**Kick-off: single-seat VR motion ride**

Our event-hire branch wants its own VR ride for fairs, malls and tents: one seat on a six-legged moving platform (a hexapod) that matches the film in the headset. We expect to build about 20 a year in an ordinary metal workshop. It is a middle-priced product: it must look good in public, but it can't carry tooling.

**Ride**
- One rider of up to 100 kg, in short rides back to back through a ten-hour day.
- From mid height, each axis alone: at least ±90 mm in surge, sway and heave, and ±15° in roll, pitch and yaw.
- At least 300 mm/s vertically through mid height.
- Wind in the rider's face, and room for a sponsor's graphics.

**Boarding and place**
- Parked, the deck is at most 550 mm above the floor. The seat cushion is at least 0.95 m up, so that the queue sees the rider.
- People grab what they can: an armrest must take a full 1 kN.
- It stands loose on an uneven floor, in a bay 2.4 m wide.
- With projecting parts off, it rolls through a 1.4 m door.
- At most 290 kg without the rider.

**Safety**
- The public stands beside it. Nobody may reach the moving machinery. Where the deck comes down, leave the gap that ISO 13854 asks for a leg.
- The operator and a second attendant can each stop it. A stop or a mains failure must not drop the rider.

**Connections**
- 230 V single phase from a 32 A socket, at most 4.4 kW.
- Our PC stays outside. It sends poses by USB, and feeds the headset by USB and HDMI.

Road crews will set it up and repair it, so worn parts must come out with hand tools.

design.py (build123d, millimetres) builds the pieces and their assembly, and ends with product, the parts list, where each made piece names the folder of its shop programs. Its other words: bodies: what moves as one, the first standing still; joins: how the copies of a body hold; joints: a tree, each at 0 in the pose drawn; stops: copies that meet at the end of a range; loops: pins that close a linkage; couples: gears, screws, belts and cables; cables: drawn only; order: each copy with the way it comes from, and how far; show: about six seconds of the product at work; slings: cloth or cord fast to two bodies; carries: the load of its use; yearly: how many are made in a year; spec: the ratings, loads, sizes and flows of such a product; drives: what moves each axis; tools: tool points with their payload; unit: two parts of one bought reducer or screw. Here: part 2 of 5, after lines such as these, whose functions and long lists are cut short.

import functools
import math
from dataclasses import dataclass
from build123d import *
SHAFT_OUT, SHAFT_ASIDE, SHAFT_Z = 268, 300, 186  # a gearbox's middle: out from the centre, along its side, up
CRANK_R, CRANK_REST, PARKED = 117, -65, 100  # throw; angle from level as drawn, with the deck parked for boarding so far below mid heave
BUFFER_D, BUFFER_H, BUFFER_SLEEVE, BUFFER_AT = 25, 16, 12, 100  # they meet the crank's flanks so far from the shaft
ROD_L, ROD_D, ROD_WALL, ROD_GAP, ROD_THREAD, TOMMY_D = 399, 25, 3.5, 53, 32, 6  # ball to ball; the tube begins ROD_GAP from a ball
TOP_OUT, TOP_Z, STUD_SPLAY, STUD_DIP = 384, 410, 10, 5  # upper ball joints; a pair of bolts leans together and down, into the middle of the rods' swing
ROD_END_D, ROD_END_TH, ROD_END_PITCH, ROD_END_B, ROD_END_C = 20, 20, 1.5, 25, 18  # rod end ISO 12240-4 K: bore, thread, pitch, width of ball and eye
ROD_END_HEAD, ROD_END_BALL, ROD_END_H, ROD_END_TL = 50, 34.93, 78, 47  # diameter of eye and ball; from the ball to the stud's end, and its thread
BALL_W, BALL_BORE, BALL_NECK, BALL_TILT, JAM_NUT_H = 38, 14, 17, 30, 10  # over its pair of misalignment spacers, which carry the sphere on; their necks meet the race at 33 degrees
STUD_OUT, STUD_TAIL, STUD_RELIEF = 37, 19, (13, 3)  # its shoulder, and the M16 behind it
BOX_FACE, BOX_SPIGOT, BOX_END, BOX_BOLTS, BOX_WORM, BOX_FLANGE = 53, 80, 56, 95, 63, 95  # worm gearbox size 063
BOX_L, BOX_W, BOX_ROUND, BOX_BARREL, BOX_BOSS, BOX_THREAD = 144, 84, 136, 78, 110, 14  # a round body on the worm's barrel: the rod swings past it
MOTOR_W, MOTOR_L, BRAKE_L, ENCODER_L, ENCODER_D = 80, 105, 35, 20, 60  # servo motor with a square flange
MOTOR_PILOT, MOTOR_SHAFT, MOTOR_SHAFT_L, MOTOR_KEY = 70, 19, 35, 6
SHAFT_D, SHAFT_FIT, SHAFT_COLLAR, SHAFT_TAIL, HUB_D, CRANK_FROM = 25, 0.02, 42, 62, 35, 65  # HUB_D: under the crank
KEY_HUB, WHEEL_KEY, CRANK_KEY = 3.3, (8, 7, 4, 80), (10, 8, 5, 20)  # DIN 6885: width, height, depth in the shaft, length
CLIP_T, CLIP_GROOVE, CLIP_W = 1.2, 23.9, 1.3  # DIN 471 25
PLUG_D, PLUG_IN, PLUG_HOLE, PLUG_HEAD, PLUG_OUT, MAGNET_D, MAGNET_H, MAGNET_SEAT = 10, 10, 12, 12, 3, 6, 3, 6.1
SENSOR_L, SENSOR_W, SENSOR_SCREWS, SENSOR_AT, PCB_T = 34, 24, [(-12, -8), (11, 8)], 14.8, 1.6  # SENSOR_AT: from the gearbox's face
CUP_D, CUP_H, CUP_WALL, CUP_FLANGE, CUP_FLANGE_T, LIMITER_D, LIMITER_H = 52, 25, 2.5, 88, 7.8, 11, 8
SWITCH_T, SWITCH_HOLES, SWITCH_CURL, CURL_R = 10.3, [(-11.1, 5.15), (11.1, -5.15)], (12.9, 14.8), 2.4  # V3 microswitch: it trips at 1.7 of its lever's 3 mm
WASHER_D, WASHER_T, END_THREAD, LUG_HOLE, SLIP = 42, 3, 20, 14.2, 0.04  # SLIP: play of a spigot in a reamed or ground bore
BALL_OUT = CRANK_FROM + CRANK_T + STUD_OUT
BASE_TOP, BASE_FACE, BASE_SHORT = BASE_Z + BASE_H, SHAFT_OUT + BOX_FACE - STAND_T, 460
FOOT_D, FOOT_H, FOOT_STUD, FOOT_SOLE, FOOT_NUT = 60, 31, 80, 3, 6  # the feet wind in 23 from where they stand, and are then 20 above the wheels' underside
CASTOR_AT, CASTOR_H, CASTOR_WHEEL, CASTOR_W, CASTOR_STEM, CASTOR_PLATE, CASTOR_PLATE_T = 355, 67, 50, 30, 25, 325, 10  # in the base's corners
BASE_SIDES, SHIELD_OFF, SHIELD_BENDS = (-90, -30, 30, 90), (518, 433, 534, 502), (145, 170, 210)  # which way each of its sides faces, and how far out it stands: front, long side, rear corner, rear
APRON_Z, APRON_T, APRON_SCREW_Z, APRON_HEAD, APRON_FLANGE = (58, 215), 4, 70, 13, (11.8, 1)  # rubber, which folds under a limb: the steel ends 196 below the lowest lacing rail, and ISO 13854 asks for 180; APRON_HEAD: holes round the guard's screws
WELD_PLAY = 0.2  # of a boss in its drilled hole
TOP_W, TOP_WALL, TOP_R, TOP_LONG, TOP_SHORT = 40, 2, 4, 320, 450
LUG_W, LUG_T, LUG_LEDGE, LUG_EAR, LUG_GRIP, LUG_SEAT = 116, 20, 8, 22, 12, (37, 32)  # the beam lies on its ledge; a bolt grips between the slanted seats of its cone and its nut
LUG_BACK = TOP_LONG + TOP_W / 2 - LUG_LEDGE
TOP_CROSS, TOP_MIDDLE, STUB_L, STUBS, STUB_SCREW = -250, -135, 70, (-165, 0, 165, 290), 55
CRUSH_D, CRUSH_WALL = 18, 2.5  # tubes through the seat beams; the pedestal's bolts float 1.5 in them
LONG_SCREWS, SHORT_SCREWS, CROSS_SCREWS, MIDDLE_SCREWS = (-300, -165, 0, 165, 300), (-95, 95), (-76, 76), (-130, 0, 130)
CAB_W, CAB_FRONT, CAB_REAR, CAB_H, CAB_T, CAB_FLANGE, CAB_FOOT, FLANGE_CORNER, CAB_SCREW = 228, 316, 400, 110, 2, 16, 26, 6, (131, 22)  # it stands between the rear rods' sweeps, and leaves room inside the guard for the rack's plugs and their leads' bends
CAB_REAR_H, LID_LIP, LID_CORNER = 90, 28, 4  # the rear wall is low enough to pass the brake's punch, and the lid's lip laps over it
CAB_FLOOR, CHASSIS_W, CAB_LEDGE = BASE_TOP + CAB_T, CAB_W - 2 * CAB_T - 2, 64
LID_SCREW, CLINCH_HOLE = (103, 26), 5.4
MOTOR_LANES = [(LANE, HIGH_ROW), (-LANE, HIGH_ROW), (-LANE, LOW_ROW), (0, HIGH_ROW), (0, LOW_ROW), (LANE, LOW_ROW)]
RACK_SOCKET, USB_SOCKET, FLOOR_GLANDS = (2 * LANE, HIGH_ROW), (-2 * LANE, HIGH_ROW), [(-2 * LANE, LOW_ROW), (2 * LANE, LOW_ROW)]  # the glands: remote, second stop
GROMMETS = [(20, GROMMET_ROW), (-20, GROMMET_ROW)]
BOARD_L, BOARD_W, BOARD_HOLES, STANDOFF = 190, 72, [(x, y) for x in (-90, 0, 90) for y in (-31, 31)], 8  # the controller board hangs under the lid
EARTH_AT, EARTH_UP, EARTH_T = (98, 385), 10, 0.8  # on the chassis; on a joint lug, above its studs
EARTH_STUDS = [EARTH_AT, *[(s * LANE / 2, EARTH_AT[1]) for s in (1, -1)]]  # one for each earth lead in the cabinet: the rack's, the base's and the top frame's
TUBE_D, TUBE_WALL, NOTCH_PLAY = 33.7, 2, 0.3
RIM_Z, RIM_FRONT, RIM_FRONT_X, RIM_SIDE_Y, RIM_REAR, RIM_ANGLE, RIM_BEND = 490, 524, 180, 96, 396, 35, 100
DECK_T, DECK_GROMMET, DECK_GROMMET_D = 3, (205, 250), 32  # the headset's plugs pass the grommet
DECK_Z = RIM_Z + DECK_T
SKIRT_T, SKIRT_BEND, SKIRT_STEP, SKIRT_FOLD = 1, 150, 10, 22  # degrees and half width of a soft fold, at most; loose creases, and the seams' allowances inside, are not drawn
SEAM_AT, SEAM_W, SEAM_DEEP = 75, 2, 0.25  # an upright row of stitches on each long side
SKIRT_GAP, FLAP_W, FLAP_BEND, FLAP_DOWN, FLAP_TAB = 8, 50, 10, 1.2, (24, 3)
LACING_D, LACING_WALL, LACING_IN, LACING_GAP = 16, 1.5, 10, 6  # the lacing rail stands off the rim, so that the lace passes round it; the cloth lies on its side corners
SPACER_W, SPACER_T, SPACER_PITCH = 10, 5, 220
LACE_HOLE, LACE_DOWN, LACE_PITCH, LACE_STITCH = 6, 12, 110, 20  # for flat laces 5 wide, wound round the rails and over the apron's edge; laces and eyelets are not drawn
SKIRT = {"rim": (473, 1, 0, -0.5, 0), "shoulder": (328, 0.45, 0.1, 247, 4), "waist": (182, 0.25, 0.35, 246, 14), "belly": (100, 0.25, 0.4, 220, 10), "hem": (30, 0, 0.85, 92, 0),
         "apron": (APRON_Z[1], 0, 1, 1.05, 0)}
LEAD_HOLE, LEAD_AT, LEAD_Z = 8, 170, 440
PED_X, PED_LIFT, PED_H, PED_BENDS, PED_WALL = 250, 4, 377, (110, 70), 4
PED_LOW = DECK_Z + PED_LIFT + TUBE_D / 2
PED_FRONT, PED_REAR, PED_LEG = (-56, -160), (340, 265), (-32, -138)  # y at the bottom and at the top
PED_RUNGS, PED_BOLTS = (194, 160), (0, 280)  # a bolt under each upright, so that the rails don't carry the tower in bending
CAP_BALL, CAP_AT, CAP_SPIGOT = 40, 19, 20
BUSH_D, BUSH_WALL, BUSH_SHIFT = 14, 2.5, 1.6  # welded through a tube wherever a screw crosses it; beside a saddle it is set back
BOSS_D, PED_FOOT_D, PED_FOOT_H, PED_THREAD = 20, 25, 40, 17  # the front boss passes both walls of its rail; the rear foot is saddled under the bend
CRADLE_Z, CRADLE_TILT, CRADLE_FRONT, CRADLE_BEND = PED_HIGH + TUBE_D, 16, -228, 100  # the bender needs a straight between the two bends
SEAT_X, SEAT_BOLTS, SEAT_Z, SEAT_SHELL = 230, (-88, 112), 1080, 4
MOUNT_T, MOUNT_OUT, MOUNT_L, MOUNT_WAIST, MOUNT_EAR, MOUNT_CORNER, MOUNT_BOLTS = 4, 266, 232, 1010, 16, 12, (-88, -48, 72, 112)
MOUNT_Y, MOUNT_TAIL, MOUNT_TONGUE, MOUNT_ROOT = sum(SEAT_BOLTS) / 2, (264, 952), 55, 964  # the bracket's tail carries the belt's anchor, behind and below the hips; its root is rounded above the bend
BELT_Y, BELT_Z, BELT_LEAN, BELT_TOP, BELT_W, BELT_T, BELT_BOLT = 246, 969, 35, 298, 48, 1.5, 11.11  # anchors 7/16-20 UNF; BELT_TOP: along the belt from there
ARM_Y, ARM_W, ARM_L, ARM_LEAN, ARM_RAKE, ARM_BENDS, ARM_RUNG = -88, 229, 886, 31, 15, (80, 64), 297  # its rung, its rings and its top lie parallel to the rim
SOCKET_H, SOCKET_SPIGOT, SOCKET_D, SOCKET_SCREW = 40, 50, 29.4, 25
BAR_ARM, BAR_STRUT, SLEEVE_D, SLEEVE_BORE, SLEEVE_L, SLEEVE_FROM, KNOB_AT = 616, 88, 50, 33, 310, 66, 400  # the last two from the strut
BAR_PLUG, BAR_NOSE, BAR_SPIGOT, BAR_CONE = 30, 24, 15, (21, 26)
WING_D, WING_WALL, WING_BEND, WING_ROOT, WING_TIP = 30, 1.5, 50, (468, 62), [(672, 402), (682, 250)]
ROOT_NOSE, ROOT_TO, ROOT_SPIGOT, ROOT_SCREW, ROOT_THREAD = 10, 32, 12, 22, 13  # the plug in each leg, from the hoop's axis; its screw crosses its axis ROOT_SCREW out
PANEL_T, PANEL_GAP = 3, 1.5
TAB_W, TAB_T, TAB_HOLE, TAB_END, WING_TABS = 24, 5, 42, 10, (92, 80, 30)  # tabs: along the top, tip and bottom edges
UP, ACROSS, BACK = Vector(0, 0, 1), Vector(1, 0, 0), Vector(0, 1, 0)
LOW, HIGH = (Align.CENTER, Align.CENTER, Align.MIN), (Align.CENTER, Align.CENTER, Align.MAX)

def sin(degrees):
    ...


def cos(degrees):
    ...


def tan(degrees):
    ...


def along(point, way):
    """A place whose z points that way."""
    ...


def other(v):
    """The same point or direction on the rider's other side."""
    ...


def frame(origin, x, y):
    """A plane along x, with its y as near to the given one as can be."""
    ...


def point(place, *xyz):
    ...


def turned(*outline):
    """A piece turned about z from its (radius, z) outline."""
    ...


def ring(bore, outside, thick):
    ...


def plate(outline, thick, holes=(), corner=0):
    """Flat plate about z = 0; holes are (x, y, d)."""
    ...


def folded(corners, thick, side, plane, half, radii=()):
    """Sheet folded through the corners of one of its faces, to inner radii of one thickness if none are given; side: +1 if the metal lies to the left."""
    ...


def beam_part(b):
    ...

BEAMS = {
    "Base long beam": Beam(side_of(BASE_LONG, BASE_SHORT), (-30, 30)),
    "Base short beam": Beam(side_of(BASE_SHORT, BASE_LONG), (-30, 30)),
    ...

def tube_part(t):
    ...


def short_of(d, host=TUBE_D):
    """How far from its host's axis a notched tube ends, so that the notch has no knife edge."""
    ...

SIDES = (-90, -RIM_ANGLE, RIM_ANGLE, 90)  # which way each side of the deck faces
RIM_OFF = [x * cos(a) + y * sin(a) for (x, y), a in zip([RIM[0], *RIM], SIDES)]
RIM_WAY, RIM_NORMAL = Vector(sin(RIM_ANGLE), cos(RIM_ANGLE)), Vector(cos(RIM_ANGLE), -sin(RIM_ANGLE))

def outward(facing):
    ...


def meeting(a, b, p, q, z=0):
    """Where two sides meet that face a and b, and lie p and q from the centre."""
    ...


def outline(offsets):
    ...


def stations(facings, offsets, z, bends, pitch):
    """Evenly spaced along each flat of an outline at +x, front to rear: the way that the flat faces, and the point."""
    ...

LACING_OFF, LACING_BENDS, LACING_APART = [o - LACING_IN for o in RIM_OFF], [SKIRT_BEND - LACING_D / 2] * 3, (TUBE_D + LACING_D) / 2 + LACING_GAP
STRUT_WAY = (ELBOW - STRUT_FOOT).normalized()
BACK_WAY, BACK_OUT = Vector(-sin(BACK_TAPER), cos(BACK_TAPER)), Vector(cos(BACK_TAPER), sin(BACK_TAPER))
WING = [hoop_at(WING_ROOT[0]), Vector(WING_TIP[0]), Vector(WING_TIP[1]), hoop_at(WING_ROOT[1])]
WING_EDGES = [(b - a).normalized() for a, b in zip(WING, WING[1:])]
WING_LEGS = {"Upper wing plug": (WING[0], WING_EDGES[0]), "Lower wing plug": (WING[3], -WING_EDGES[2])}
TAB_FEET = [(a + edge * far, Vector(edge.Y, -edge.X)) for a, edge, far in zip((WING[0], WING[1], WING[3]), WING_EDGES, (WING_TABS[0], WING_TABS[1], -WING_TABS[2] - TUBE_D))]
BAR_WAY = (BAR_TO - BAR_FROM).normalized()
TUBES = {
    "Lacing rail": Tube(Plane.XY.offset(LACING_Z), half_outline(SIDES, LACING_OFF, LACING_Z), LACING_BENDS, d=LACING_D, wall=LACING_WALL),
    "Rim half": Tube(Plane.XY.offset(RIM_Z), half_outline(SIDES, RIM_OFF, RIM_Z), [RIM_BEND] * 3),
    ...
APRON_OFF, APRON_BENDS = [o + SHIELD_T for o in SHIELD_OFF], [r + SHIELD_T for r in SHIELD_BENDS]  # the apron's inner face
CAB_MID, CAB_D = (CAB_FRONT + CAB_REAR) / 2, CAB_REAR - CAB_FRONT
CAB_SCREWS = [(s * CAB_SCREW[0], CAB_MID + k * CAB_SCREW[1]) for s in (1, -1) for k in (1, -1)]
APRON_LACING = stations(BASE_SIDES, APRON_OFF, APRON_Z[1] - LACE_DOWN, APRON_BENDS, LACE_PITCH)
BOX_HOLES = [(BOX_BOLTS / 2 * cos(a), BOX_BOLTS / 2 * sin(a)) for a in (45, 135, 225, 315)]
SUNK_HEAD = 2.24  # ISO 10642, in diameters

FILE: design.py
def make_magnet_plug():
    """Brass, to keep the magnet's field out of the steel shaft. z = 0 lies on the shaft's end."""
    r, seat = (PLUG_D - SLIP) / 2, MAGNET_SEAT / 2
    return turned((0, -PLUG_IN), (r - 0.5, -PLUG_IN), (r, 0.5 - PLUG_IN), (r, 0), (PLUG_HEAD / 2, 0), (PLUG_HEAD / 2, PLUG_OUT), (seat, PLUG_OUT), (seat, PLUG_OUT - MAGNET_H),
                  (0, PLUG_OUT - MAGNET_H))


def make_sensor_cup():
    """z = 0 lies on the gearbox's inner face; the lead leaves at +x."""
    with BuildPart() as cup:
        with BuildSketch():
            Circle(CUP_FLANGE / 2)
            SlotCenterToCenter(BOX_BOLTS, 20, rotation=45)
        extrude(amount=CUP_FLANGE_T)
        Cylinder(CUP_D / 2, CUP_H, align=LOW)
        fillet(cup.edges().group_by(Axis.Z)[-1], 2)
        Cylinder(BOX_SPIGOT / 2 + 0.25, BOX_END - BOX_FACE + 0.5, align=LOW, mode=Mode.SUBTRACT)  # pilot
        Cylinder(CUP_D / 2 - CUP_WALL, CUP_H - CUP_WALL, align=LOW, mode=Mode.SUBTRACT)
        with Locations(*BOX_HOLES[::2]):
            Hole((LIMITER_D - SLIP) / 2)  # the limiters are set in hot
        with Locations(*[(x, -y, SENSOR_AT + PCB_T) for x, y in SENSOR_SCREWS]):
            Cylinder(3, CUP_H - SENSOR_AT - PCB_T - 1, align=LOW)
            Cylinder(1.7 / 2, 6, align=LOW, mode=Mode.SUBTRACT)
        with Locations((CUP_D / 2, 0, CUP_FLANGE_T)):
            Box(12, 12, 8, align=LOW, mode=Mode.SUBTRACT)  # window for the plug
    return cup.part


def circuit_board(length, width, holes, d):
    with BuildPart() as board:
        with BuildSketch():
            RectangleRounded(length, width, 2)
            with Locations(*holes):
                Circle(d / 2, mode=Mode.SUBTRACT)
        extrude(amount=PCB_T)
    return board.part


def make_sensor_board():
    return circuit_board(SENSOR_L, SENSOR_W, SENSOR_SCREWS, 2.5)


# ================================================================ cabinet
LID_SCREWS = [(s * LID_SCREW[0], CAB_MID + k * LID_SCREW[1]) for s in (1, -1) for k in (1, -1)]
LID_HOLES = [(LID_SCREWS, 4.5), ([(x, CAB_MID + y) for x, y in BOARD_HOLES], 3.4)]
GLANDS = [(x, CAB_FRONT, z) for x, z in MOTOR_LANES] + [(x, CAB_REAR, z) for x, z in FLOOR_GLANDS]
SOCKETS = [(x, CAB_REAR, z) for x, z in (*MOTOR_LANES, RACK_SOCKET, USB_SOCKET)]
WALL_HOLES = [(*at, 16.2) for at in GLANDS] + [(*at, 20.2) for at in SOCKETS] + [(x, CAB_FRONT, z, 25) for x, z in GROMMETS]


def make_cabinet_chassis():
    """Floor with front and rear walls; z = 0 lies on the base."""
    body = folded([(CAB_FRONT, CAB_H), (CAB_FRONT, 0), (CAB_REAR, 0), (CAB_REAR, CAB_REAR_H)], CAB_T, 1, Plane.YZ, CHASSIS_W / 2)
    with BuildPart() as chassis:
        add(body)
        with Locations((0, CAB_MID)):
            Box(CAB_W + 2 * CAB_FOOT, CAB_LEDGE, CAB_T, align=LOW)  # ledges under the sides' feet
        with Locations(*CAB_SCREWS):
            Hole(6.6 / 2)
        with Locations(*EARTH_STUDS):
            Hole(CLINCH_HOLE / 2)
        for x, y, z, d in WALL_HOLES:
            with Locations(along((x, y, z - BASE_TOP), BACK)):
                Cylinder(d / 2, 4 * CAB_T, mode=Mode.SUBTRACT)
    return chassis.part


def make_cabinet_side():
    """The one at +x: its foot points out, and its top flange in. z = 0 lies on the chassis's floor."""
    x = CAB_W / 2 - CAB_T
    body = folded([(x - CAB_FLANGE, CAB_H - CAB_T), (x, CAB_H - CAB_T), (x, 0), (CAB_W / 2 + CAB_FOOT, 0)], CAB_T, 1, Plane.XZ.offset(-CAB_MID), CAB_D / 2)
    with BuildPart() as side:
        add(body)
        chamfer(side.edges().filter_by(Axis.Z).group_by(Axis.Z)[0], FLANGE_CORNER)
        for places, d in ((CAB_SCREWS, 6.6), (LID_SCREWS, CLINCH_HOLE)):
            with Locations(*[p for p in places if p[0] > 0]):
                Hole(d / 2)
    return side.part


def make_cabinet_lid():
    """Its lip is folded down behind the rear wall. z = 0 lies on the sides."""
    back = CAB_REAR + 2 * CAB_T
    body = folded([(CAB_FRONT, CAB_T), (back, CAB_T), (back, CAB_T - LID_LIP)], CAB_T, -1, Plane.YZ, CAB_W / 2)
    with BuildPart() as lid:
        add(body)
        fillet(lid.edges().filter_by(Axis.Z).group_by(Axis.Y)[0] + lid.edges().filter_by(Axis.Y).group_by(Axis.Z)[0], LID_CORNER)
        for places, d in LID_HOLES:
            with Locations(*places):
                Hole(d / 2)
    return lid.part


def make_controller_board():
    return circuit_board(BOARD_L, BOARD_W, BOARD_HOLES, 3.2)


# ================================================================ top frame and deck
def make_top_long_beam():
    return beam_part(BEAMS["Top long beam"])


def make_top_short_beam():
    return beam_part(BEAMS["Top short beam"])


def make_top_front_beam():
    return beam_part(BEAMS["Top front beam"])


def make_top_middle_beam():
    return beam_part(BEAMS["Top middle beam"])


def make_seat_beam():
    return beam_part(BEAMS["Seat beam"])


def make_crush_tube():
    return ring(CRUSH_D - 2 * CRUSH_WALL, CRUSH_D, TOP_W)


def make_deck_stub():
    return beam_part(BEAMS["Deck stub"])


LOW_ASIDE, LOW_Z = SHAFT_ASIDE - CRANK_R * cos(CRANK_REST), SHAFT_Z + CRANK_R * sin(CRANK_REST)
TOP_ASIDE = LOW_ASIDE - math.sqrt(ROD_L ** 2 - (TOP_Z - LOW_Z) ** 2 - (SHAFT_OUT + BALL_OUT - TOP_OUT) ** 2)


STUD_WAYS = {s: Vector(-s * sin(STUD_SPLAY) * cos(STUD_DIP), cos(STUD_SPLAY) * cos(STUD_DIP), -sin(STUD_DIP)) for s in (1, -1)}  # of the upper balls' bolts, outward
LUG = frame((0, LUG_BACK + LUG_T / 2, TOP_Z), ACROSS, UP)  # y = 0 is at the balls' height, and z points inward
LUG_STUDS = [along(LUG.to_local_coords(Vector(s * TOP_ASIDE, TOP_OUT, TOP_Z) - out * STUD_OUT), LUG.to_local_coords(LUG.origin + out)) for s, out in STUD_WAYS.items()]  # at their cones' seats
LUG_STEP, LUG_TOP = RIM_Z - TOP_W - TOP_Z, RIM_Z - TOP_R - TOP_Z


def lug_sketch():
    with BuildSketch() as flat:
        with Locations((0, -LUG_EAR)):
            Rectangle(LUG_W, LUG_EAR + LUG_TOP, align=(Align.CENTER, Align.MIN))
        fillet(flat.vertices().group_by(Axis.Y)[0], LUG_EAR)
    return flat.sketch


def make_joint_lug():
    """Carries the upper balls of two legs."""
    with BuildPart() as lug:
        extrude(lug_sketch(), amount=LUG_T / 2, both=True)
        with Locations((0, LUG_STEP, LUG_T / 2 - LUG_LEDGE)):
            Box(LUG_W, TOP_W, LUG_LEDGE, align=(Align.CENTER, Align.MIN, Align.MIN), mode=Mode.SUBTRACT)
        with Locations(*LUG_STUDS):
            Cylinder(LUG_HOLE / 2, 2 * LUG_T, mode=Mode.SUBTRACT)
            for seat, d in zip((Location(), along((0, 0, -LUG_GRIP), -UP)), LUG_SEAT):
                with Locations(seat):
                    Cylinder(d / 2, LUG_T, align=LOW, mode=Mode.SUBTRACT)
        with Locations((0, EARTH_UP)):
            Hole(4 / 2)
    return lug.part


def make_rim_half():
    return tube_part(TUBES["Rim half"])


def make_lacing_rail():
    return tube_part(TUBES["Lacing rail"])


def make_rail_spacer():
    """Saddled between the lacing rail, at the origin, and the rim."""
    with BuildPart() as spacer:
        with BuildSketch():
            Rectangle(LACING_APART, SPACER_W, align=(Align.MIN, Align.CENTER))
            for x, d in ((0, LACING_D), (LACING_APART, TUBE_D)):
                with Locations((x, 0)):
                    Circle((d + WELD_PLAY) / 2, mode=Mode.SUBTRACT)
        extrude(amount=SPACER_T / 2, both=True)
    return spacer.part


SECTORS = [Rot(0, 0, 120 * k) for k in range(3)]  # the long sides: rear, left, right
TOP_MID = RIM_Z - TOP_W / 2
STUB_PLACES = [sector * Pos(-sense * x, TOP_LONG + TOP_W / 2 + (LUG_T - LUG_LEDGE) * (x == 0) + STUB_L / 2, TOP_MID) * Rot(0, 0, 90) for sector, sense in ((SECTORS[1], -1), (SECTORS[2], 1)) for x in STUBS]
DECK_SCREWS = [tuple(p)[:2] for p in [point(s, x, TOP_LONG) for s in SECTORS for x in LONG_SCREWS] + [point(s, x, -TOP_SHORT) for s in SECTORS for x in SHORT_SCREWS]
               + [(x, TOP_CROSS) for x in CROSS_SCREWS] + [(x, TOP_MIDDLE) for x in MIDDLE_SCREWS] + [point(at, STUB_SCREW - STUB_L / 2, 0) for at in STUB_PLACES]]
PED_FEET = [(s * PED_X, y) for s in (1, -1) for y in PED_BOLTS]


def make_deck():
    inset = TUBE_D / 2 + 0.05
    with BuildPart() as deck:
        with BuildSketch() as flat:
            Polygon(*outline([o - inset for o in RIM_OFF]), align=None)
            fillet(flat.vertices(), RIM_BEND - inset)
            for places, d in ((DECK_SCREWS, 5.5), (PED_FEET, CRUSH_D - 2 * CRUSH_WALL), ([DECK_GROMMET], DECK_GROMMET_D)):
                with Locations(*places):
                    Circle(d / 2, mode=Mode.SUBTRACT)
        extrude(amount=DECK_T)
    return deck.part


# ================================================================ skirt: a round bag of woven cloth, sewn from bands and tucked in at the floor; a flap closes it behind
# It is laced to the rail under the rim, bellies out, and tucks in to the guard above the floor. There the cloth turns in, and rises as an inner band to the apron's top edge, where it is laced too.
# Between the laces lie 630 mm of cloth, more than any pose draws out, and slack falls outside the guard
FLATS = sorted({*SIDES, *BASE_SIDES})
FACINGS = [a + (b - a) * k / count for a, b in zip(FLATS, FLATS[1:]) for count in [math.ceil((b - a) / SKIRT_STEP)] for k in range(count)] + FLATS[-1:]  # of the cloth between its folds


def reaches(facings, offsets, bends):
    """How far an outline with round corners reaches in each of the cloth's facings."""
    corners = [(meeting(a, b, p - r, q - r), r) for a, b, p, q, r in zip(facings, facings[1:], offsets, offsets[1:], bends)]
    return [max(centre.dot(outward(facing)) + r for centre, r in corners) for facing in FACINGS]


SKIRT_FORMS = list(zip(FACINGS, reaches(SIDES, RIM_OFF, [SKIRT_BEND] * 3), reaches(BASE_SIDES, [o + APRON_T for o in APRON_OFF], [r + APRON_T for r in APRON_BENDS])))
SKIRT_EDGES = {name: (z, [rim * a + apron * b + swell + shift * sin(facing) for facing, a, b in SKIRT_FORMS]) for name, (z, rim, apron, swell, shift) in SKIRT.items()}


def crossing(*planes):
    """The point on three planes, each a normal and a distance from the origin."""
    (a, p), (b, q), (c, r) = planes
    return (b.cross(c) * p + c.cross(a) * q + a.cross(b) * r) / a.dot(b.cross(c))


@dataclass
class Band:
    """Cloth from one of the bag's edges up to another, and so many layers outside them. Depths count outward from its inner face."""
    low: str
    high: str
    layer: float = 0

    @property
    def edges(self):
        return SKIRT[self.low][0], SKIRT[self.high][0]

    def flat(self, facing, depth=0):
        (foot, below), (head, above), k = SKIRT_EDGES[self.low], SKIRT_EDGES[self.high], FACINGS.index(facing)
        normal = (outward(facing) * (head - foot) + UP * (below[k] - above[k])).normalized()
        return normal, normal.dot(outward(facing) * below[k] + UP * foot) + self.layer * SKIRT_T + depth

    def on(self, facing, p, depth=0):
        """The point of that flat straight out from p."""
        normal, far = self.flat(facing, depth)
        return p + outward(facing) * (far - normal.dot(p)) / normal.dot(outward(facing))

    def corners(self, z, depth=0):
        return [crossing(self.flat(a, depth), self.flat(b, depth), (UP, z)) for a, b in zip(FACINGS, FACINGS[1:])]

    @functools.cached_property
    def bends(self):
        """Inner radius of each fold: it leaves a little of the flats beside it."""
        rows = [[other(row[0]), *row, other(row[-1])] for row in map(self.corners, self.edges)]
        radii = []
        for k, (a, b) in enumerate(zip(FACINGS, FACINGS[1:]), 1):
            fold = (rows[1][k] - rows[0][k]).normalized()
            room = min(min((row[j] - row[k]).length / 2 - SKIRT_T, SKIRT_FOLD) * sin(fold.get_angle(row[j] - row[k])) for row in rows for j in (k - 1, k + 1))
            radii.append(5 * math.floor(room / tan(self.flat(a)[0].get_angle(self.flat(b)[0]) / 2) / 5))
        return radii

    def folds(self, z, depth=0):
        """Start, middle and end of each fold at that height."""
        for a, b, radius in zip(FACINGS, FACINGS[1:], self.bends):
            sides = [self.flat(facing, -radius) for facing in (a, b)]
            ways = [sides[0][0], (sides[0][0] + sides[1][0]).normalized(), sides[1][0]]
            yield [crossing(*sides, (UP, z - out.Z * (radius + depth))) + out * (radius + depth) for out in ways]


BANDS = {"Skirt top band": Band("shoulder", "rim"), "Skirt red band": Band("waist", "shoulder"), "Skirt belly band": Band("belly", "waist"), "Skirt hem band": Band("hem", "belly"),
         "Skirt inner band": Band("hem", "apron", -1)}
TOP_BAND, INNER_BAND, OUTER_BANDS = BANDS["Skirt top band"], BANDS["Skirt inner band"], list(BANDS)[:-1]
LEAD_POINT = TOP_BAND.on(-RIM_ANGLE, RIM_WAY * LEAD_AT + UP * LEAD_Z)
TOP_LACING = stations(SIDES, LACING_OFF, SKIRT["rim"][0] - LACE_DOWN, LACING_BENDS, LACE_PITCH)  # a pair of holes at each


def stitch(facing, p):
    return [TOP_BAND.on(facing, p + UP.cross(outward(facing)) * s * LACE_STITCH / 2, SKIRT_T / 2) for s in (-1, 1)]


BAND_HOLES = {  # facing, point and diameter at +x; the other side has the same
    "Skirt top band": [(-RIM_ANGLE, LEAD_POINT, LEAD_HOLE)] + [(facing, hole, LACE_HOLE) for facing, p in TOP_LACING for hole in stitch(facing, p)],
    "Skirt inner band": [(facing, INNER_BAND.on(facing, p, SKIRT_T / 2), LACE_HOLE) for facing, p in APRON_LACING]}


def band_seam(name):
    """The upright stitches on the long side of an outer band: the flat that they lie on, and their two ends on its face."""
    band = BANDS[name]
    middle = RIM_WAY * SEAM_AT + UP * sum(band.edges) / 2
    flats = [facing for facing in FACINGS if abs(facing + RIM_ANGLE) < SKIRT_STEP]
    facing = min(flats, key=lambda facing: crossing(band.flat(facing), (RIM_WAY, SEAM_AT), (UP, middle.Z)).X)
    return facing, [crossing(band.flat(facing, SKIRT_T), (RIM_WAY, SEAM_AT), (UP, z)) for z in band.edges]


def skirt_band(name):
    """One half is lofted from edge to edge, and mirrored."""
    cloth = BANDS[name]
    with BuildPart() as band:
        for z in cloth.edges:
            with BuildSketch(Plane.XY.offset(z)):
                with BuildLine():
                    ends = []
                    for depth in (0, SKIRT_T):
                        folds = [[(p.X, p.Y) for p in fold] for fold in cloth.folds(z, depth)]
                        ends.append([(0, folds[0][0][1]), (SKIRT_GAP / 2, folds[-1][-1][1])])
                        for start, end in zip([ends[-1][0], *[fold[-1] for fold in folds]], [*[fold[0] for fold in folds], ends[-1][1]]):
                            Line(start, end)
                        for fold in folds:
                            ThreePointArc(*fold)
                    for inner, outer in zip(*ends):
                        Line(inner, outer)
                make_face()
        loft(ruled=True)
        if name in OUTER_BANDS:
            facing, (foot, head) = band_seam(name)
            with Locations(Plane((foot + head) / 2, head - foot, cloth.flat(facing)[0])):
                Box(RIM_Z, SEAM_W, 2 * SEAM_DEEP, mode=Mode.SUBTRACT)
        for facing, p, d in BAND_HOLES.get(name, ()):
            with Locations(along(p, cloth.flat(facing)[0])):
                Cylinder(d / 2, 10, mode=Mode.SUBTRACT)
        mirror(about=Plane.YZ)
    return band.part


def make_skirt_top_band():
    return skirt_band("Skirt top band")


def make_skirt_red_band():
    return skirt_band("Skirt red band")


def make_skirt_belly_band():
    return skirt_band("Skirt belly band")


def make_skirt_hem_band():
    return skirt_band("Skirt hem band")


def make_skirt_inner_band():
    return skirt_band("Skirt inner band")


FLAP_FLATS = [BANDS[name].flat(90, SKIRT_T) for name in OUTER_BANDS]
FLAP_LINE = [crossing(FLAP_FLATS[0], (ACROSS, 0), (UP, RIM_Z - TUBE_D / 2 - FLAP_DOWN)), *[crossing(a, b, (ACROSS, 0)) for a, b in zip(FLAP_FLATS, FLAP_FLATS[1:])],
             crossing(FLAP_FLATS[-1], (ACROSS, 0), (UP, SKIRT["hem"][0]))]


def make_skirt_flap():
    """Lies down the back of the bag."""
    return folded([(p.Y, p.Z) for p in FLAP_LINE], SKIRT_T, 1, Plane.YZ, FLAP_W / 2, [FLAP_BEND] * len(OUTER_BANDS))


def make_flap_tab():
    """Under the rim; the flap hangs on it by hook-and-loop tape."""
    length, thick = FLAP_TAB
    return plate([(-FLAP_W / 2, 0), (FLAP_W / 2, 0), (FLAP_W / 2, length), (-FLAP_W / 2, length)], thick)


# ================================================================ pedestal and cradle
def make_pedestal_side():
    return tube_part(TUBES["Pedestal side"])


def make_pedestal_leg():
    return tube_part(TUBES["Pedestal leg"])


def make_front_rung():
    return tube_part(TUBES["Front rung"])


def make_rear_rung():
    return tube_part(TUBES["Rear rung"])


SPIGOT_D, CAP_SPIGOT_D = [TUBE_D - 2 * wall - 0.3 for wall in (TUBE_WALL, PED_WALL)]  # go into a tube's raw bore


def make_ball_cap():
    """z = 0 lies on the tube's end."""
    r = CAP_SPIGOT_D / 2
    with BuildPart() as cap:
        with BuildSketch(Plane.XZ):
            Polygon((0, -CAP_SPIGOT), (r - 1, -CAP_SPIGOT), (r, 1 - CAP_SPIGOT), (r, 0), (TUBE_D / 2, 0), (TUBE_D / 2, CAP_AT), (0, CAP_AT), align=None)
            with Locations((0, CAP_AT)):
                Circle(CAP_BALL / 2)
            split(bisect_by=Plane.YZ)
        revolve(axis=Axis.Z)
    return cap.part

BOSS_H, PED_BEND_FROM = PED_LIFT + TUBE_D, PED_REAR[0] - PED_BENDS[0] * tan(45 + math.degrees(math.atan2(PED_REAR[0] - PED_REAR[1], PED_H)) / 2)
PED_SLOPE = math.degrees(math.asin((PED_BOLTS[1] - PED_BEND_FROM) / (PED_BENDS[0] + TUBE_D / 2)))  # of the bend's underside over the rear foot
PED_SADDLE = (Vector(0, -TUBE_D / 2 * sin(PED_SLOPE), PED_LOW - DECK_Z + PED_BENDS[0] * (1 - cos(PED_SLOPE))), Vector(0, cos(PED_SLOPE), sin(PED_SLOPE)))


def pedestal_stud(d, height):
    """Solid bar that stands on the deck, tapped from below."""
    blank = turned((0, 0), (d / 2, 0), (d / 2, height - 0.5), (d / 2 - 0.5, height), (0, height))
    with BuildPart() as stud:
        add(blank)
        with Locations(along((0, 0, 0), -UP)):
            Hole(10 / 2, PED_THREAD)
            Hole(8.5 / 2, PED_THREAD + 2.5)
    return stud.part


def make_pedestal_boss():
    """Welded all round to the rail's lower and upper wall; both seams lie open to view."""
    return pedestal_stud(BOSS_D, BOSS_H)


def make_pedestal_foot():
    """Welded all round under the rear bend, which has no hole."""
    blank = pedestal_stud(PED_FOOT_D, PED_FOOT_H)
    with BuildPart() as foot:
        add(blank)
        with Locations(along(*PED_SADDLE)):
            Hole(TUBE_D / 2)
    return foot.part


def make_tube_bush():
    return ring(BUSH_D - 2 * BUSH_WALL, BUSH_D, TUBE_D)


def make_cradle_side_left():
    return tube_part(TUBES["Cradle side"])


def make_cradle_side_right():
    return mirror(make_cradle_side_left(), Plane.XY)


def make_cradle_strut_left():
    return tube_part(TUBES["Cradle strut"])


def make_cradle_strut_right():
    return mirror(make_cradle_strut_left(), Plane.XY)


def make_mid_rail():
    return tube_part(TUBES["Mid rail"])


def make_cradle_front_tube():
    return tube_part(TUBES["Cradle front tube"])


def make_cradle_rear_tube():
    return tube_part(TUBES["Cradle rear tube"])


def make_elbow_tube():
    return tube_part(TUBES["Elbow tube"])


def make_back_hoop():
    return tube_part(TUBES["Back hoop"])


def make_ball_stem():
    return tube_part(TUBES["Ball stem"])


END_CAP_T, END_CAP_IN, END_CAP_EDGE = 3, 3, 1.5


def make_end_cap():
    """Closes a tube's end; z = 0 lies on it."""
    r = SPIGOT_D / 2
    return turned((0, -END_CAP_IN), (r - 0.5, -END_CAP_IN), (r, 0.5 - END_CAP_IN), (r, 0), (TUBE_D / 2, 0), (TUBE_D / 2, END_CAP_T - END_CAP_EDGE),
                  (TUBE_D / 2 - END_CAP_EDGE, END_CAP_T), (0, END_CAP_T))


MOUNT_FOOT = CRADLE_Z + TUBE_D / 2
MOUNT_ENDS = (MOUNT_Y - MOUNT_L / 2, MOUNT_Y + MOUNT_L / 2)  # of its foot
MOUNT_SIDE = [(MOUNT_ENDS[1], MOUNT_ROOT), (MOUNT_TAIL[0] - MOUNT_TONGUE, MOUNT_TAIL[1]), MOUNT_TAIL, *[(y, 2 * BELT_Z - MOUNT_TAIL[1]) for y in (MOUNT_TAIL[0], MOUNT_TAIL[0] - MOUNT_TONGUE)], (MOUNT_ENDS[1], MOUNT_WAIST + MOUNT_EAR), (MOUNT_ENDS[1], SEAT_Z + MOUNT_EAR),
              (MOUNT_ENDS[1] - 2 * MOUNT_EAR, SEAT_Z + MOUNT_EAR), (MOUNT_ENDS[1] - 3.5 * MOUNT_EAR, MOUNT_WAIST), (MOUNT_ENDS[0] + 3.5 * MOUNT_EAR, MOUNT_WAIST),
              (MOUNT_ENDS[0] + 2 * MOUNT_EAR, SEAT_Z + MOUNT_EAR), (MOUNT_ENDS[0], SEAT_Z + MOUNT_EAR)]
MOUNT_HOLES = [(y, SEAT_Z, 9) for y in SEAT_BOLTS] + [(BELT_Y, BELT_Z, 12)]  # seat, belt


def seat_bracket_side(toe):
    """The upright web with its holes, from the cradle's rail up; below it runs on to toe."""
    with BuildSketch() as side:
        Polygon(*[(y, toe) for y in MOUNT_ENDS], *[(y, z - MOUNT_FOOT) for y, z in MOUNT_SIDE], align=None)
        fillet([v for v in side.vertices() if v.Y > 0], MOUNT_CORNER)
        for y, z, d in MOUNT_HOLES:
            with Locations((y, z - MOUNT_FOOT)):
                Circle(d / 2, mode=Mode.SUBTRACT)
    return side.sketch


def make_seat_bracket_left():
    """x = 0 lies on the seat's bosses, z = 0 on the cradle's rail."""
    body = folded([(0, SEAT_Z + MOUNT_EAR - MOUNT_FOOT), (0, 0), (MOUNT_OUT - SEAT_X, 0)], MOUNT_T, 1, Plane.XZ, MOUNT_TAIL[0])
    side = Plane.YZ * seat_bracket_side(-1)
    with BuildPart() as bracket:
        add(body)
        extrude(side, amount=MOUNT_OUT - SEAT_X, dir=ACROSS, mode=Mode.INTERSECT)
        with Locations(*[(PED_X - SEAT_X, y) for y in MOUNT_BOLTS]):
            Hole(9 / 2)
    return bracket.part


def make_seat_bracket_right():
    return mirror(make_seat_bracket_left(), Plane.YZ)


# ================================================================ arms
def make_arm():
    return tube_part(TUBES["Arm"])


def make_arm_rung():
    return tube_part(TUBES["Arm rung"])


def make_fan_guard_left():
    return tube_part(TUBES["Fan guard"])


def make_fan_guard_right():
    return mirror(make_fan_guard_left(), Plane.XY)


def make_side_bar():
    return tube_part(TUBES["Side bar"])


SOCKET_NOTCH = Vector(cos(ARM_RAKE), 0, sin(ARM_RAKE))


def make_arm_socket():
    """Welded on the rim, whose axis passes through the origin; the arm's leg drops over its spigot."""
    r, top = SOCKET_D / 2, SOCKET_H + SOCKET_SPIGOT
    blank = turned((0, short_of(TUBE_D)), (TUBE_D / 2, short_of(TUBE_D)), (TUBE_D / 2, SOCKET_H), (r, SOCKET_H), (r, top - 1.5), (r - 1.5, top), (0, top))
    with BuildPart() as socket:
        add(blank)
        with Locations(along((0, 0, 0), SOCKET_NOTCH)):
            Hole((TUBE_D + NOTCH_PLAY) / 2)
        with Locations(along((0, 0, SOCKET_H + SOCKET_SCREW), ACROSS)):
            Hole(6 / 2)
    return socket.part


BAR_SADDLE = Vector(math.sqrt(1 - STRUT_WAY.dot(BAR_WAY) ** 2), 0, STRUT_WAY.dot(BAR_WAY))
BAR_TIP = round(short_of(BAR_NOSE) - 1)


def make_bar_plug():
    """Welded into the side bar; its saddle sits on the strut, whose axis passes through the origin."""
    r, top, nose = SPIGOT_D / 2, BAR_PLUG + BAR_SPIGOT, BAR_TIP
    blank = turned((4, nose), (BAR_NOSE / 2, nose), (BAR_NOSE / 2, BAR_CONE[0]), (TUBE_D / 2, BAR_CONE[1]), (TUBE_D / 2, BAR_PLUG), (r, BAR_PLUG), (r, top - 1), (r - 1, top), (4, top))
    with BuildPart() as plug:
        add(blank)
        with Locations(along((0, 0, 0), BAR_SADDLE)):
            Hole(TUBE_D / 2)
    return plug.part


def make_sleeve():
    return ring(SLEEVE_BORE, SLEEVE_D, SLEEVE_L)  # foam tube, tight on the bar


# ================================================================ wings
def make_wing_frame():
    return tube_part(TUBES["Wing frame"])


def meet(p, u, q, v):
    """Where two lines of one plane cross."""
    return p + u * ((q - p).cross(v).Z / u.cross(v).Z)


ROOT_SPIGOT_D = WING_D - 2 * WING_WALL - 0.3


def root_saddle(name):
    """In a wing plug's coordinates: the way of the hoop's axis, where the screw meets the saddle, and the screw's way."""
    leg = WING_LEGS[name][1]
    hoop, screw_way = Vector(leg.dot(BACK_OUT), 0, leg.dot(BACK_WAY)), Vector(-leg.dot(BACK_WAY), 0, leg.dot(BACK_OUT))
    return hoop, UP * ROOT_SCREW / screw_way.Z + screw_way * (TUBE_D / 2 - ROOT_SCREW), screw_way


def wing_plug(name):
    """Welded into a leg of the wing; its saddle sits on the hoop, whose axis passes through the origin."""
    r, top, (hoop, mouth, screw_way) = ROOT_SPIGOT_D / 2, ROOT_TO + ROOT_SPIGOT, root_saddle(name)
    blank = turned((0, ROOT_NOSE), (WING_D / 2, ROOT_NOSE), (WING_D / 2, ROOT_TO), (r, ROOT_TO), (r, top - 1), (r - 1, top), (0, top))
    with BuildPart() as plug:
        add(blank)
        with Locations(along((0, 0, 0), hoop)):
            Hole(TUBE_D / 2)
        with Locations(along(mouth - screw_way, screw_way)):
            Cylinder(8 / 2, ROOT_THREAD + 1, align=LOW, mode=Mode.SUBTRACT)
            Cylinder(6.8 / 2, ROOT_THREAD + 4, align=LOW, mode=Mode.SUBTRACT)
    return plug.part


def make_upper_wing_plug():
    return wing_plug("Upper wing plug")


def make_lower_wing_plug():
    return wing_plug("Lower wing plug")


TAB_FROM = math.sqrt((WING_D / 2) ** 2 - (PANEL_T / 2) ** 2) + 0.1
TAB_OUTLINE = [(TAB_FROM, -TAB_W / 2), (TAB_HOLE + TAB_END, -TAB_W / 2), (TAB_HOLE + TAB_END, TAB_W / 2), (TAB_FROM, TAB_W / 2)]


def make_wing_tab():
    return plate(TAB_OUTLINE, TAB_T, [(TAB_HOLE, 0, 5)], 2)


def make_wing_panel():
    inset = WING_D / 2 + PANEL_GAP
    lines = [(WING[3] + BACK_OUT * (TUBE_D / 2 + 2 * PANEL_GAP), BACK_WAY)] + [(p + Vector(e.Y, -e.X) * inset, e) for p, e in zip(WING, WING_EDGES)]
    corners = [meet(*a, *b) for a, b in zip(lines, lines[1:] + lines[:1])]
    with BuildPart() as panel:
        with BuildSketch() as flat:
            Polygon(*corners[::-1], align=None)
            fillet(flat.vertices().sort_by(Axis.X)[2:], WING_BEND - inset)
            with Locations(*[p + inward * TAB_HOLE for p, inward in TAB_FEET]):
                Circle(6 / 2, mode=Mode.SUBTRACT)
        extrude(amount=PANEL_T / 2, both=True)
    return panel.part


# ================================================================ standard fasteners
PITCH = {3: 0.5, 4: 0.7, 5: 0.8, 6: 1, 8: 1.25, 10: 1.5, 12: 1.75, 14: 2, 16: 2}
CAP_HEAD, BUTTON_HEAD = {3: 5.5, 4: 7, 6: 10, 8: 13, 10: 16, 12: 18, 14: 21}, {5: 9.5, 6: 10.5, 8: 14, 10: 17.5}
NUT = {8: (13, 6.8), 12: (18, 10.8), 14: (21, 12.8), 20: (30, 18), BELT_BOLT: (17, 9.5)}  # across flats, height
HEX_HEAD = {BELT_BOLT: (16, 7)}


def screw(d, length, head, key):
    """The head's (radius, z) outline on a shank, with a hexagon socket."""
    tip = min(0.6, 0.12 * d)
    body = turned((0, -length), (d / 2 - tip, -length), (d / 2, tip - length), (d / 2, 0), *head, (0, head[-1][1]))
    with BuildPart() as part:
        add(body)
        with BuildSketch(Plane.XY.offset(head[-1][1])):
            RegularPolygon(key / 2, 6, major_radius=False)
        extrude(amount=-0.55 * head[-1][1], mode=Mode.SUBTRACT)
    return part.part


def make_cap_screw(d, length):
    r = CAP_HEAD[d] / 2
    return screw(d, length, [(r, 0), (r, 0.9 * d), (r - 0.09 * d, d)], 0.8 * d)


def make_button_screw(d, length):
    r, h = BUTTON_HEAD[d] / 2, 0.55 * d
    return screw(d, length, [(r, 0), (r, 0.15 * h), (0.9 * r, 0.42 * h), (0.7 * r, 0.75 * h), (0.45 * r, h)], 0.6 * d)


def make_flanged_screw(d, length, flange_d, flange_t):
    r, h = BUTTON_HEAD[d] / 2, 0.55 * d
    return screw(d, length, [(flange_d / 2, 0), (flange_d / 2, flange_t), (0.9 * r, flange_t), (0.7 * r, 0.75 * h), (0.45 * r, h)], 0.6 * d)


def make_sunk_screw(d, length):
    """z = 0 is the top of its head."""
    r, tip = SUNK_HEAD * d / 2, 0.1 * d
    body = turned((0, -length), (d / 2 - tip, -length), (d / 2, tip - length), (d / 2, d / 2 - r), (r, 0), (0, 0))
    with BuildPart() as part:
        add(body)
        with BuildSketch():
            RegularPolygon(0.3 * d, 6, major_radius=False)
        extrude(amount=-0.4 * d, mode=Mode.SUBTRACT)
    return part.part


def make_tapping_screw(d, length):
    r, h = 0.95 * d, 0.82 * d
    body = turned((0, -length), (0.1 * d, -length), (d / 2, 0.8 * d - length), (d / 2, 0), (r, 0), (r, 0.55 * h), (0.67 * r, h), (0, h))
    with BuildPart() as part:
        add(body)
        with Locations((0, 0, h)), PolarLocations(0, 2, angular_range=180):
            Box(d, 0.2 * d, h, mode=Mode.SUBTRACT)
    return part.part


def make_nut(d, height=None, collar=0):
    flats, height = NUT[d][0], height or NUT[d][1]
    corner, edge = flats / 2 / cos(30), 0.06 * flats
    blank = turned((d / 2, 0), (flats / 2, 0), (corner + 0.1, edge), (corner + 0.1, height - edge), (flats / 2, height), (d / 2, height))
    insert = collar and turned((d / 2, height), (0.47 * flats, height), (0.4 * flats, height + collar), (d / 2, height + collar))
    with BuildPart() as nut:
        add(blank)
        with BuildSketch():
            RegularPolygon(corner, 6)
        extrude(amount=height, mode=Mode.INTERSECT)
        if collar:
            add(insert)
    return nut.part


def make_lock_nut(d):
    return make_nut(d, collar=max(1.8, 0.3 * d))


def make_clinch_nut():
    return turned((2, -0.9), (CLINCH_HOLE / 2, -0.9), (CLINCH_HOLE / 2, 0), (3.95, 0), (3.95, 2), (2, 2))


def make_hex_bolt(d, length):
    flats, height = HEX_HEAD[d]
    with BuildPart() as bolt:
        Cylinder(d / 2, length, align=HIGH)
        chamfer(bolt.edges().sort_by(Axis.Z)[0], 0.6)
        with BuildSketch():
            RegularPolygon(flats / 2, 6, major_radius=False)
        extrude(amount=height)
    return bolt.part


def make_key(width, height, _, length, round_ends):
    with BuildPart() as key:
        with BuildSketch():
            (SlotOverall if round_ends else Rectangle)(length, width)
        extrude(amount=height)
        chamfer(key.edges().group_by(Axis.Z)[-1], 0.3)
    return key.part


def make_circlip():
    inner = CLIP_GROOVE / 2
    with BuildPart() as clip:
        with BuildSketch():
            with Locations((0, 0.6)):
                Circle(inner + 2.4)
            with Locations((0, -0.6 * inner)):
                Rectangle(12.2, inner, align=(Align.CENTER, Align.MAX))
            Circle(inner + 4.4, mode=Mode.INTERSECT)
            Circle(inner, mode=Mode.SUBTRACT)
            Rectangle(4.2, 2 * inner, align=(Align.CENTER, Align.MAX), mode=Mode.SUBTRACT)
            with Locations((-4.1, -13.7), (4.1, -13.7)):
                Circle(1, mode=Mode.SUBTRACT)
        extrude(amount=CLIP_T)
    return clip.part


def make_pin(d, length, edge):
    return turned((0, 0), (d / 2 - edge, 0), (d / 2, edge), (d / 2, length - edge), (d / 2 - edge, length), (0, length))


def make_standoff():
    with BuildPart() as standoff:
        with BuildSketch():
            RegularPolygon(5.5 / 2, 6, major_radius=False)
            Circle(3 / 2, mode=Mode.SUBTRACT)
        extrude(amount=STANDOFF)
    return standoff.part


# ================================================================ bought: gearmotor. x runs to the motor, y along the output
WHEEL_R, WORM_D, OUTPUT_D, OUTPUT_BEARING, WORM_BEARING, WORM_SEATS = 51, 23, 45, (75, 16, 27), (55, 13), (-68, 55)  # 6009 and 6006
SEAL_D, SEAL_W, JOURNAL_D = 65, 8, 30


def make_gearbox_case():
    worm = Plane((0, 0, -BOX_WORM), z_dir=ACROSS, x_dir=BACK)
    with BuildPart() as case:
        with BuildSketch(Plane.XZ):
            Circle(BOX_ROUND / 2)
            with Locations((0, -BOX_WORM)):
                RectangleRounded(BOX_L, BOX_BARREL, 10)
        extrude(amount=BOX_W / 2, both=True)
        with Locations(*[(x, y, -77) for x in (-45, -15, 15, 45) for y in (-BOX_W / 2, BOX_W / 2)]):
            Box(25, 20, 36, mode=Mode.SUBTRACT)  # pockets between the cooling ribs
        with Locations(along((0, 0, 0), BACK)):
            Cylinder(BOX_BOSS / 2, 2 * BOX_FACE)
            Cylinder(BOX_SPIGOT / 2, 2 * BOX_END)
        with Locations(worm), Locations((0, 0, BOX_FLANGE)):
            Cylinder(35, 25, align=HIGH)
            Box(MOTOR_W, MOTOR_W, 9, align=HIGH)
            Cylinder(MOTOR_PILOT / 2, 3, align=HIGH, mode=Mode.SUBTRACT)
        with Locations(along((0, 0, 0), BACK)):
            Cylinder(WHEEL_R + 5, 2 * OUTPUT_BEARING[2], mode=Mode.SUBTRACT)  # oil room
            Cylinder(OUTPUT_BEARING[0] / 2, 2 * (OUTPUT_BEARING[1] + OUTPUT_BEARING[2]), mode=Mode.SUBTRACT)
            Cylinder(SEAL_D / 2, 2 * BOX_END, mode=Mode.SUBTRACT)
        with Locations(worm), Locations((0, 0, WORM_SEATS[0])):
            Cylinder(WORM_BEARING[0] / 2, BOX_FLANGE - WORM_SEATS[0], align=LOW, mode=Mode.SUBTRACT)
        with Locations(*[along((x, s * BOX_FACE, z), BACK * s) for x, z in BOX_HOLES for s in (1, -1)]):
            Cylinder(8 / 2, BOX_THREAD, align=HIGH, mode=Mode.SUBTRACT)
    return case.part


def make_worm_wheel():
    """Bronze rim on the hollow output shaft, along z, with its keyway at +x. The teeth are not drawn."""
    r, hub, seat = OUTPUT_D / 2 - 0.03, OUTPUT_D / 2 + 3, OUTPUT_BEARING[2]
    blank = turned((SHAFT_D / 2 + 0.5, -BOX_END), (r, -BOX_END), (r, -seat), (hub, -seat), (hub, -13), (WHEEL_R, -13), (WHEEL_R, 13), (hub, 13), (hub, seat), (r, seat), (r, BOX_END),
                   (SHAFT_D / 2 + 0.5, BOX_END), (SHAFT_D / 2, BOX_END - 0.5), (SHAFT_D / 2, 0.5 - BOX_END))
    with BuildPart() as wheel:
        add(blank)
        Box(SHAFT_D / 2 + KEY_HUB, WHEEL_KEY[0], 2 * BOX_END, align=(Align.MIN, Align.CENTER, Align.CENTER), mode=Mode.SUBTRACT)
    return wheel.part


def make_worm():
    """Along z, with a keyed bore for the motor's shaft. The thread is not drawn."""
    r, a, b, bore = JOURNAL_D / 2 - 0.03, WORM_SEATS[0] + WORM_BEARING[1], WORM_SEATS[1], BOX_FLANGE - MOTOR_SHAFT_L - 1
    blank = turned((0, WORM_SEATS[0] + 0.5), (r, WORM_SEATS[0] + 0.5), (r, a), (r + 2, a), (r + 2, a + 4), (WORM_D / 2, a + 12), (WORM_D / 2, b - 12), (r + 2, b - 4), (r + 2, b), (r, b),
                   (r, BOX_FLANGE - 4), (MOTOR_SHAFT / 2, BOX_FLANGE - 4), (MOTOR_SHAFT / 2, bore), (0, bore))
    with BuildPart() as worm:
        add(blank)
        with Locations((0, 0, BOX_FLANGE)):
            Box(MOTOR_KEY, MOTOR_SHAFT / 2 + 2.8, MOTOR_SHAFT_L + 1, align=(Align.CENTER, Align.MIN, Align.MAX), mode=Mode.SUBTRACT)
    return worm.part


def make_ball_bearing(bore, outside, width):
    shield = (outside - bore) / 7
    return turned((bore / 2, 0), (bore / 2 + shield, 0), (bore / 2 + shield, 0.6), (outside / 2 - shield, 0.6), (outside / 2 - shield, 0), (outside / 2, 0), (outside / 2, width),
                  (outside / 2 - shield, width), (outside / 2 - shield, width - 0.6), (bore / 2 + shield, width - 0.6), (bore / 2 + shield, width), (bore / 2, width))


def make_output_seal():
    lip, r = OUTPUT_D / 2 - 0.5, SEAL_D / 2
    return turned((lip, 1), (lip + 4.5, 4), (lip + 4.5, SEAL_W - 2), (r - 2, SEAL_W - 2), (r - 2, 0), (r, 0), (r, SEAL_W), (lip + 2.5, SEAL_W), (lip, 3))


ROTOR_D, ROTOR_ENDS = 44, 15
M23, M23_L, MOTOR_SOCKET, MOTOR_PLUG_L = 23, 12, (0, 58, -40), 52  # one round connector carries power, brake and encoder; it points to the motor's rear


def motor_section(length):
    with BuildPart() as block:
        Box(MOTOR_W, MOTOR_W, length, align=HIGH)
        chamfer(block.edges().filter_by(Axis.Z), 10)
    return block.part


def make_motor_housing():
    """The flange lies on z = 0, and the socket stands on +y."""
    body = motor_section(MOTOR_L)
    with BuildPart() as housing:
        add(body)
        Box(MOTOR_W, MOTOR_W, 8, align=HIGH)
        Cylinder(MOTOR_PILOT / 2, 2.5, align=LOW)
        with Locations(MOTOR_SOCKET):
            Cylinder(13, 26, align=LOW)
            Box(26, MOTOR_SOCKET[1] - MOTOR_W / 2, 26, align=(Align.CENTER, Align.MAX, Align.MIN))
            Cylinder(M23 / 2, M23_L, align=HIGH)
        with Locations((0, 0, -ROTOR_ENDS)):
            Cylinder(ROTOR_D / 2 + 0.5, MOTOR_L - 2 * ROTOR_ENDS, align=HIGH, mode=Mode.SUBTRACT)  # the stator's bore
        Hole(MOTOR_SHAFT / 2 + 0.05)
    return housing.part


def make_motor_brake():
    """Its springs close it whenever its 24 V is off; disc and armature are not drawn."""
    body = motor_section(BRAKE_L)
    with BuildPart() as brake:
        add(body)
        Hole(MOTOR_SHAFT / 2 + 0.05)
    return brake.part


def make_motor_encoder():
    with BuildPart() as encoder:
        Cylinder(ENCODER_D / 2, ENCODER_L, align=HIGH)
        fillet(encoder.edges().sort_by(Axis.Z)[0], 3)
        Hole(MOTOR_SHAFT / 2 + 0.05, ENCODER_L - 5)
    return encoder.part


def make_motor_rotor():
    with BuildPart() as rotor:
        with Locations((0, 0, MOTOR_SHAFT_L)):
            Cylinder(MOTOR_SHAFT / 2, MOTOR_SHAFT_L + MOTOR_L + BRAKE_L + ENCODER_L / 2, align=HIGH)
        with Locations((0, MOTOR_SHAFT / 2 + 2.5, MOTOR_SHAFT_L / 2 + 2)):
            Box(MOTOR_KEY, MOTOR_KEY, 25, align=(Align.CENTER, Align.MAX, Align.CENTER))
        with Locations((0, 0, -MOTOR_L / 2)):
            Cylinder(ROTOR_D / 2, MOTOR_L - 2 * ROTOR_ENDS - 1)  # magnets
    return rotor.part


def make_motor_plug():
    """Keyed M23 plug; z = 0 is the mouth of its ring nut, and the cable leaves along +z."""
    return turned((M23 / 2, 0), (13.5, 0), (13.5, 18), (12, 19), (12, MOTOR_PLUG_L - 8), (8, MOTOR_PLUG_L), (0, MOTOR_PLUG_L), (0, M23_L), (M23 / 2, M23_L))


# ================================================================ bought: rod ends, switches, feet
def make_rod_end_body():
    with BuildPart() as body:
        with Locations(Location((0, 0, 0), (90, 0, 0))):
            Cylinder(ROD_END_HEAD / 2, ROD_END_C)
        fillet(body.edges().filter_by(GeomType.CIRCLE), ROD_END_C * 0.15)
        with BuildSketch(Plane.XZ):  # half of the neck and stud, turned about z
            with BuildLine():
                Polyline((0, -ROD_END_BALL / 4 - ROD_END_HEAD / 4), (ROD_END_TH * 0.58, -ROD_END_BALL / 4 - ROD_END_HEAD / 4), (ROD_END_TH * 0.56, -ROD_END_HEAD / 2 - ROD_END_PITCH),
                         (ROD_END_TH / 2, ROD_END_TL - ROD_END_H), (ROD_END_TH / 2, ROD_END_PITCH - ROD_END_H), (ROD_END_TH / 2 - ROD_END_PITCH * 0.7, -ROD_END_H), (0, -ROD_END_H), close=True)
            make_face()
        revolve(axis=Axis.Z)
        with Locations(Location((0, ROD_END_C / 2, 0), (90, 0, 0)), Location((0, -ROD_END_C / 2, 0), (90, 0, 0))):
            Cylinder(ROD_END_BALL * 0.35 + ROD_END_HEAD * 0.15, ROD_END_C * 0.1, mode=Mode.SUBTRACT)  # the race lies a little below the eye's faces
        Sphere(ROD_END_BALL / 2 + 0.03, mode=Mode.SUBTRACT)
    return body.part


def make_rod_end_ball():
    with BuildPart() as ball:
        Sphere(ROD_END_BALL / 2)
        Box(ROD_END_BALL, ROD_END_B, ROD_END_BALL, mode=Mode.INTERSECT)
        with Locations(Location((0, 0, 0), (90, 0, 0))):
            Cylinder(ROD_END_D / 2, ROD_END_B, mode=Mode.SUBTRACT)
    return ball.part


def make_misalignment_spacer():
    """One of a pair: its spigot goes into the ball, whose centre is z = 0, and its head carries the sphere on to a neck."""
    with BuildPart() as spacer:
        Sphere(ROD_END_BALL / 2)
        Cylinder(BALL_NECK / 2, BALL_W)
        split(bisect_by=Plane.XY.offset(ROD_END_B / 2))
        with Locations((0, 0, ROD_END_B / 2)):
            Cylinder((ROD_END_D - SLIP) / 2, ROD_END_B / 2 - 0.5, align=HIGH)
        Hole(BALL_BORE / 2)
    return spacer.part


LEAF_T, LEAF_W, LEAF_ROOT, LEAF_OUT = 0.3, 4.4, (-8, 4), 4.2  # the leaf is moulded into the case
SWITCH_COMMON, SWITCH_CLOSED, SWITCH_OPEN = (-9, -11.4), (17.4, 4.5), (17.4, -1.5)  # a limit switch's terminals; the normally open one stays free


def make_switch_body():
    with BuildPart() as body:
        Box(27.8, 15.9, SWITCH_T)
        fillet(body.edges().filter_by(Axis.Z), 1)
        with Locations(LEAF_ROOT):
            Box(LEAF_T, 2 * LEAF_OUT, LEAF_W, align=(Align.MIN, Align.MIN, Align.CENTER), mode=Mode.SUBTRACT)
        with Locations(*SWITCH_HOLES):
            Hole(3.1 / 2)
        with Locations(SWITCH_COMMON):
            Box(0.5, 9, 4.8)  # common
        with Locations(SWITCH_CLOSED, SWITCH_OPEN):
            Box(9, 0.5, 4.8)  # normally closed, normally open
    return body.part


def make_switch_lever():
    x, y = SWITCH_CURL
    leaf = folded([LEAF_ROOT, (LEAF_ROOT[0], LEAF_ROOT[1] + LEAF_OUT + 0.8), (x + 0.5, y - 2.1)], LEAF_T, -1, Plane.XY, LEAF_W / 2)
    with BuildPart() as lever:
        add(leaf)
        with Locations(SWITCH_CURL):
            Cylinder(CURL_R, LEAF_W)
            Hole(CURL_R - LEAF_T)
    return lever.part


def make_buffer_sleeve():
    return ring(8.4, BUFFER_SLEEVE, BUFFER_H)


def make_crank_buffer():
    """Bonded on its sleeve, which the screw clamps."""
    return turned((BUFFER_SLEEVE / 2, 0.5), (BUFFER_D / 2, 0.5), (BUFFER_D / 2, BUFFER_H - 0.5), (BUFFER_SLEEVE / 2, BUFFER_H - 0.5))


FOOT_BALL = FOOT_SOLE + 11 - FOOT_H


def make_foot_stud():
    """z = 0 is the top of its hexagon."""
    with BuildPart() as stud:
        Cylinder(12 / 2, FOOT_STUD, align=LOW)
        chamfer(stud.edges().sort_by(Axis.Z)[-1], 1)
        with BuildSketch():
            RegularPolygon(17 / 2, 6, major_radius=False)
        extrude(amount=-7)
        with Locations((0, 0, FOOT_BALL)):
            Sphere(8)
            Cylinder(4.6, -7 - FOOT_BALL, align=LOW)
    return stud.part


def make_foot_base():
    """With its rubber sole."""
    r, sole = FOOT_D / 2, FOOT_SOLE - FOOT_H
    blank = turned((0, -FOOT_H), (r - 1, -FOOT_H), (r - 1, sole), (r, sole), (r, sole + 4.4), (13.6, FOOT_BALL + 0.6), (11.5, FOOT_BALL + 3.8), (0, FOOT_BALL + 3.8))
    with BuildPart() as base:
        add(blank)
        with Locations((0, 0, FOOT_BALL)):
            Sphere(8.1, mode=Mode.SUBTRACT)
    return base.part


CASTOR_AXLE = (18, CASTOR_WHEEL / 2 - CASTOR_H)
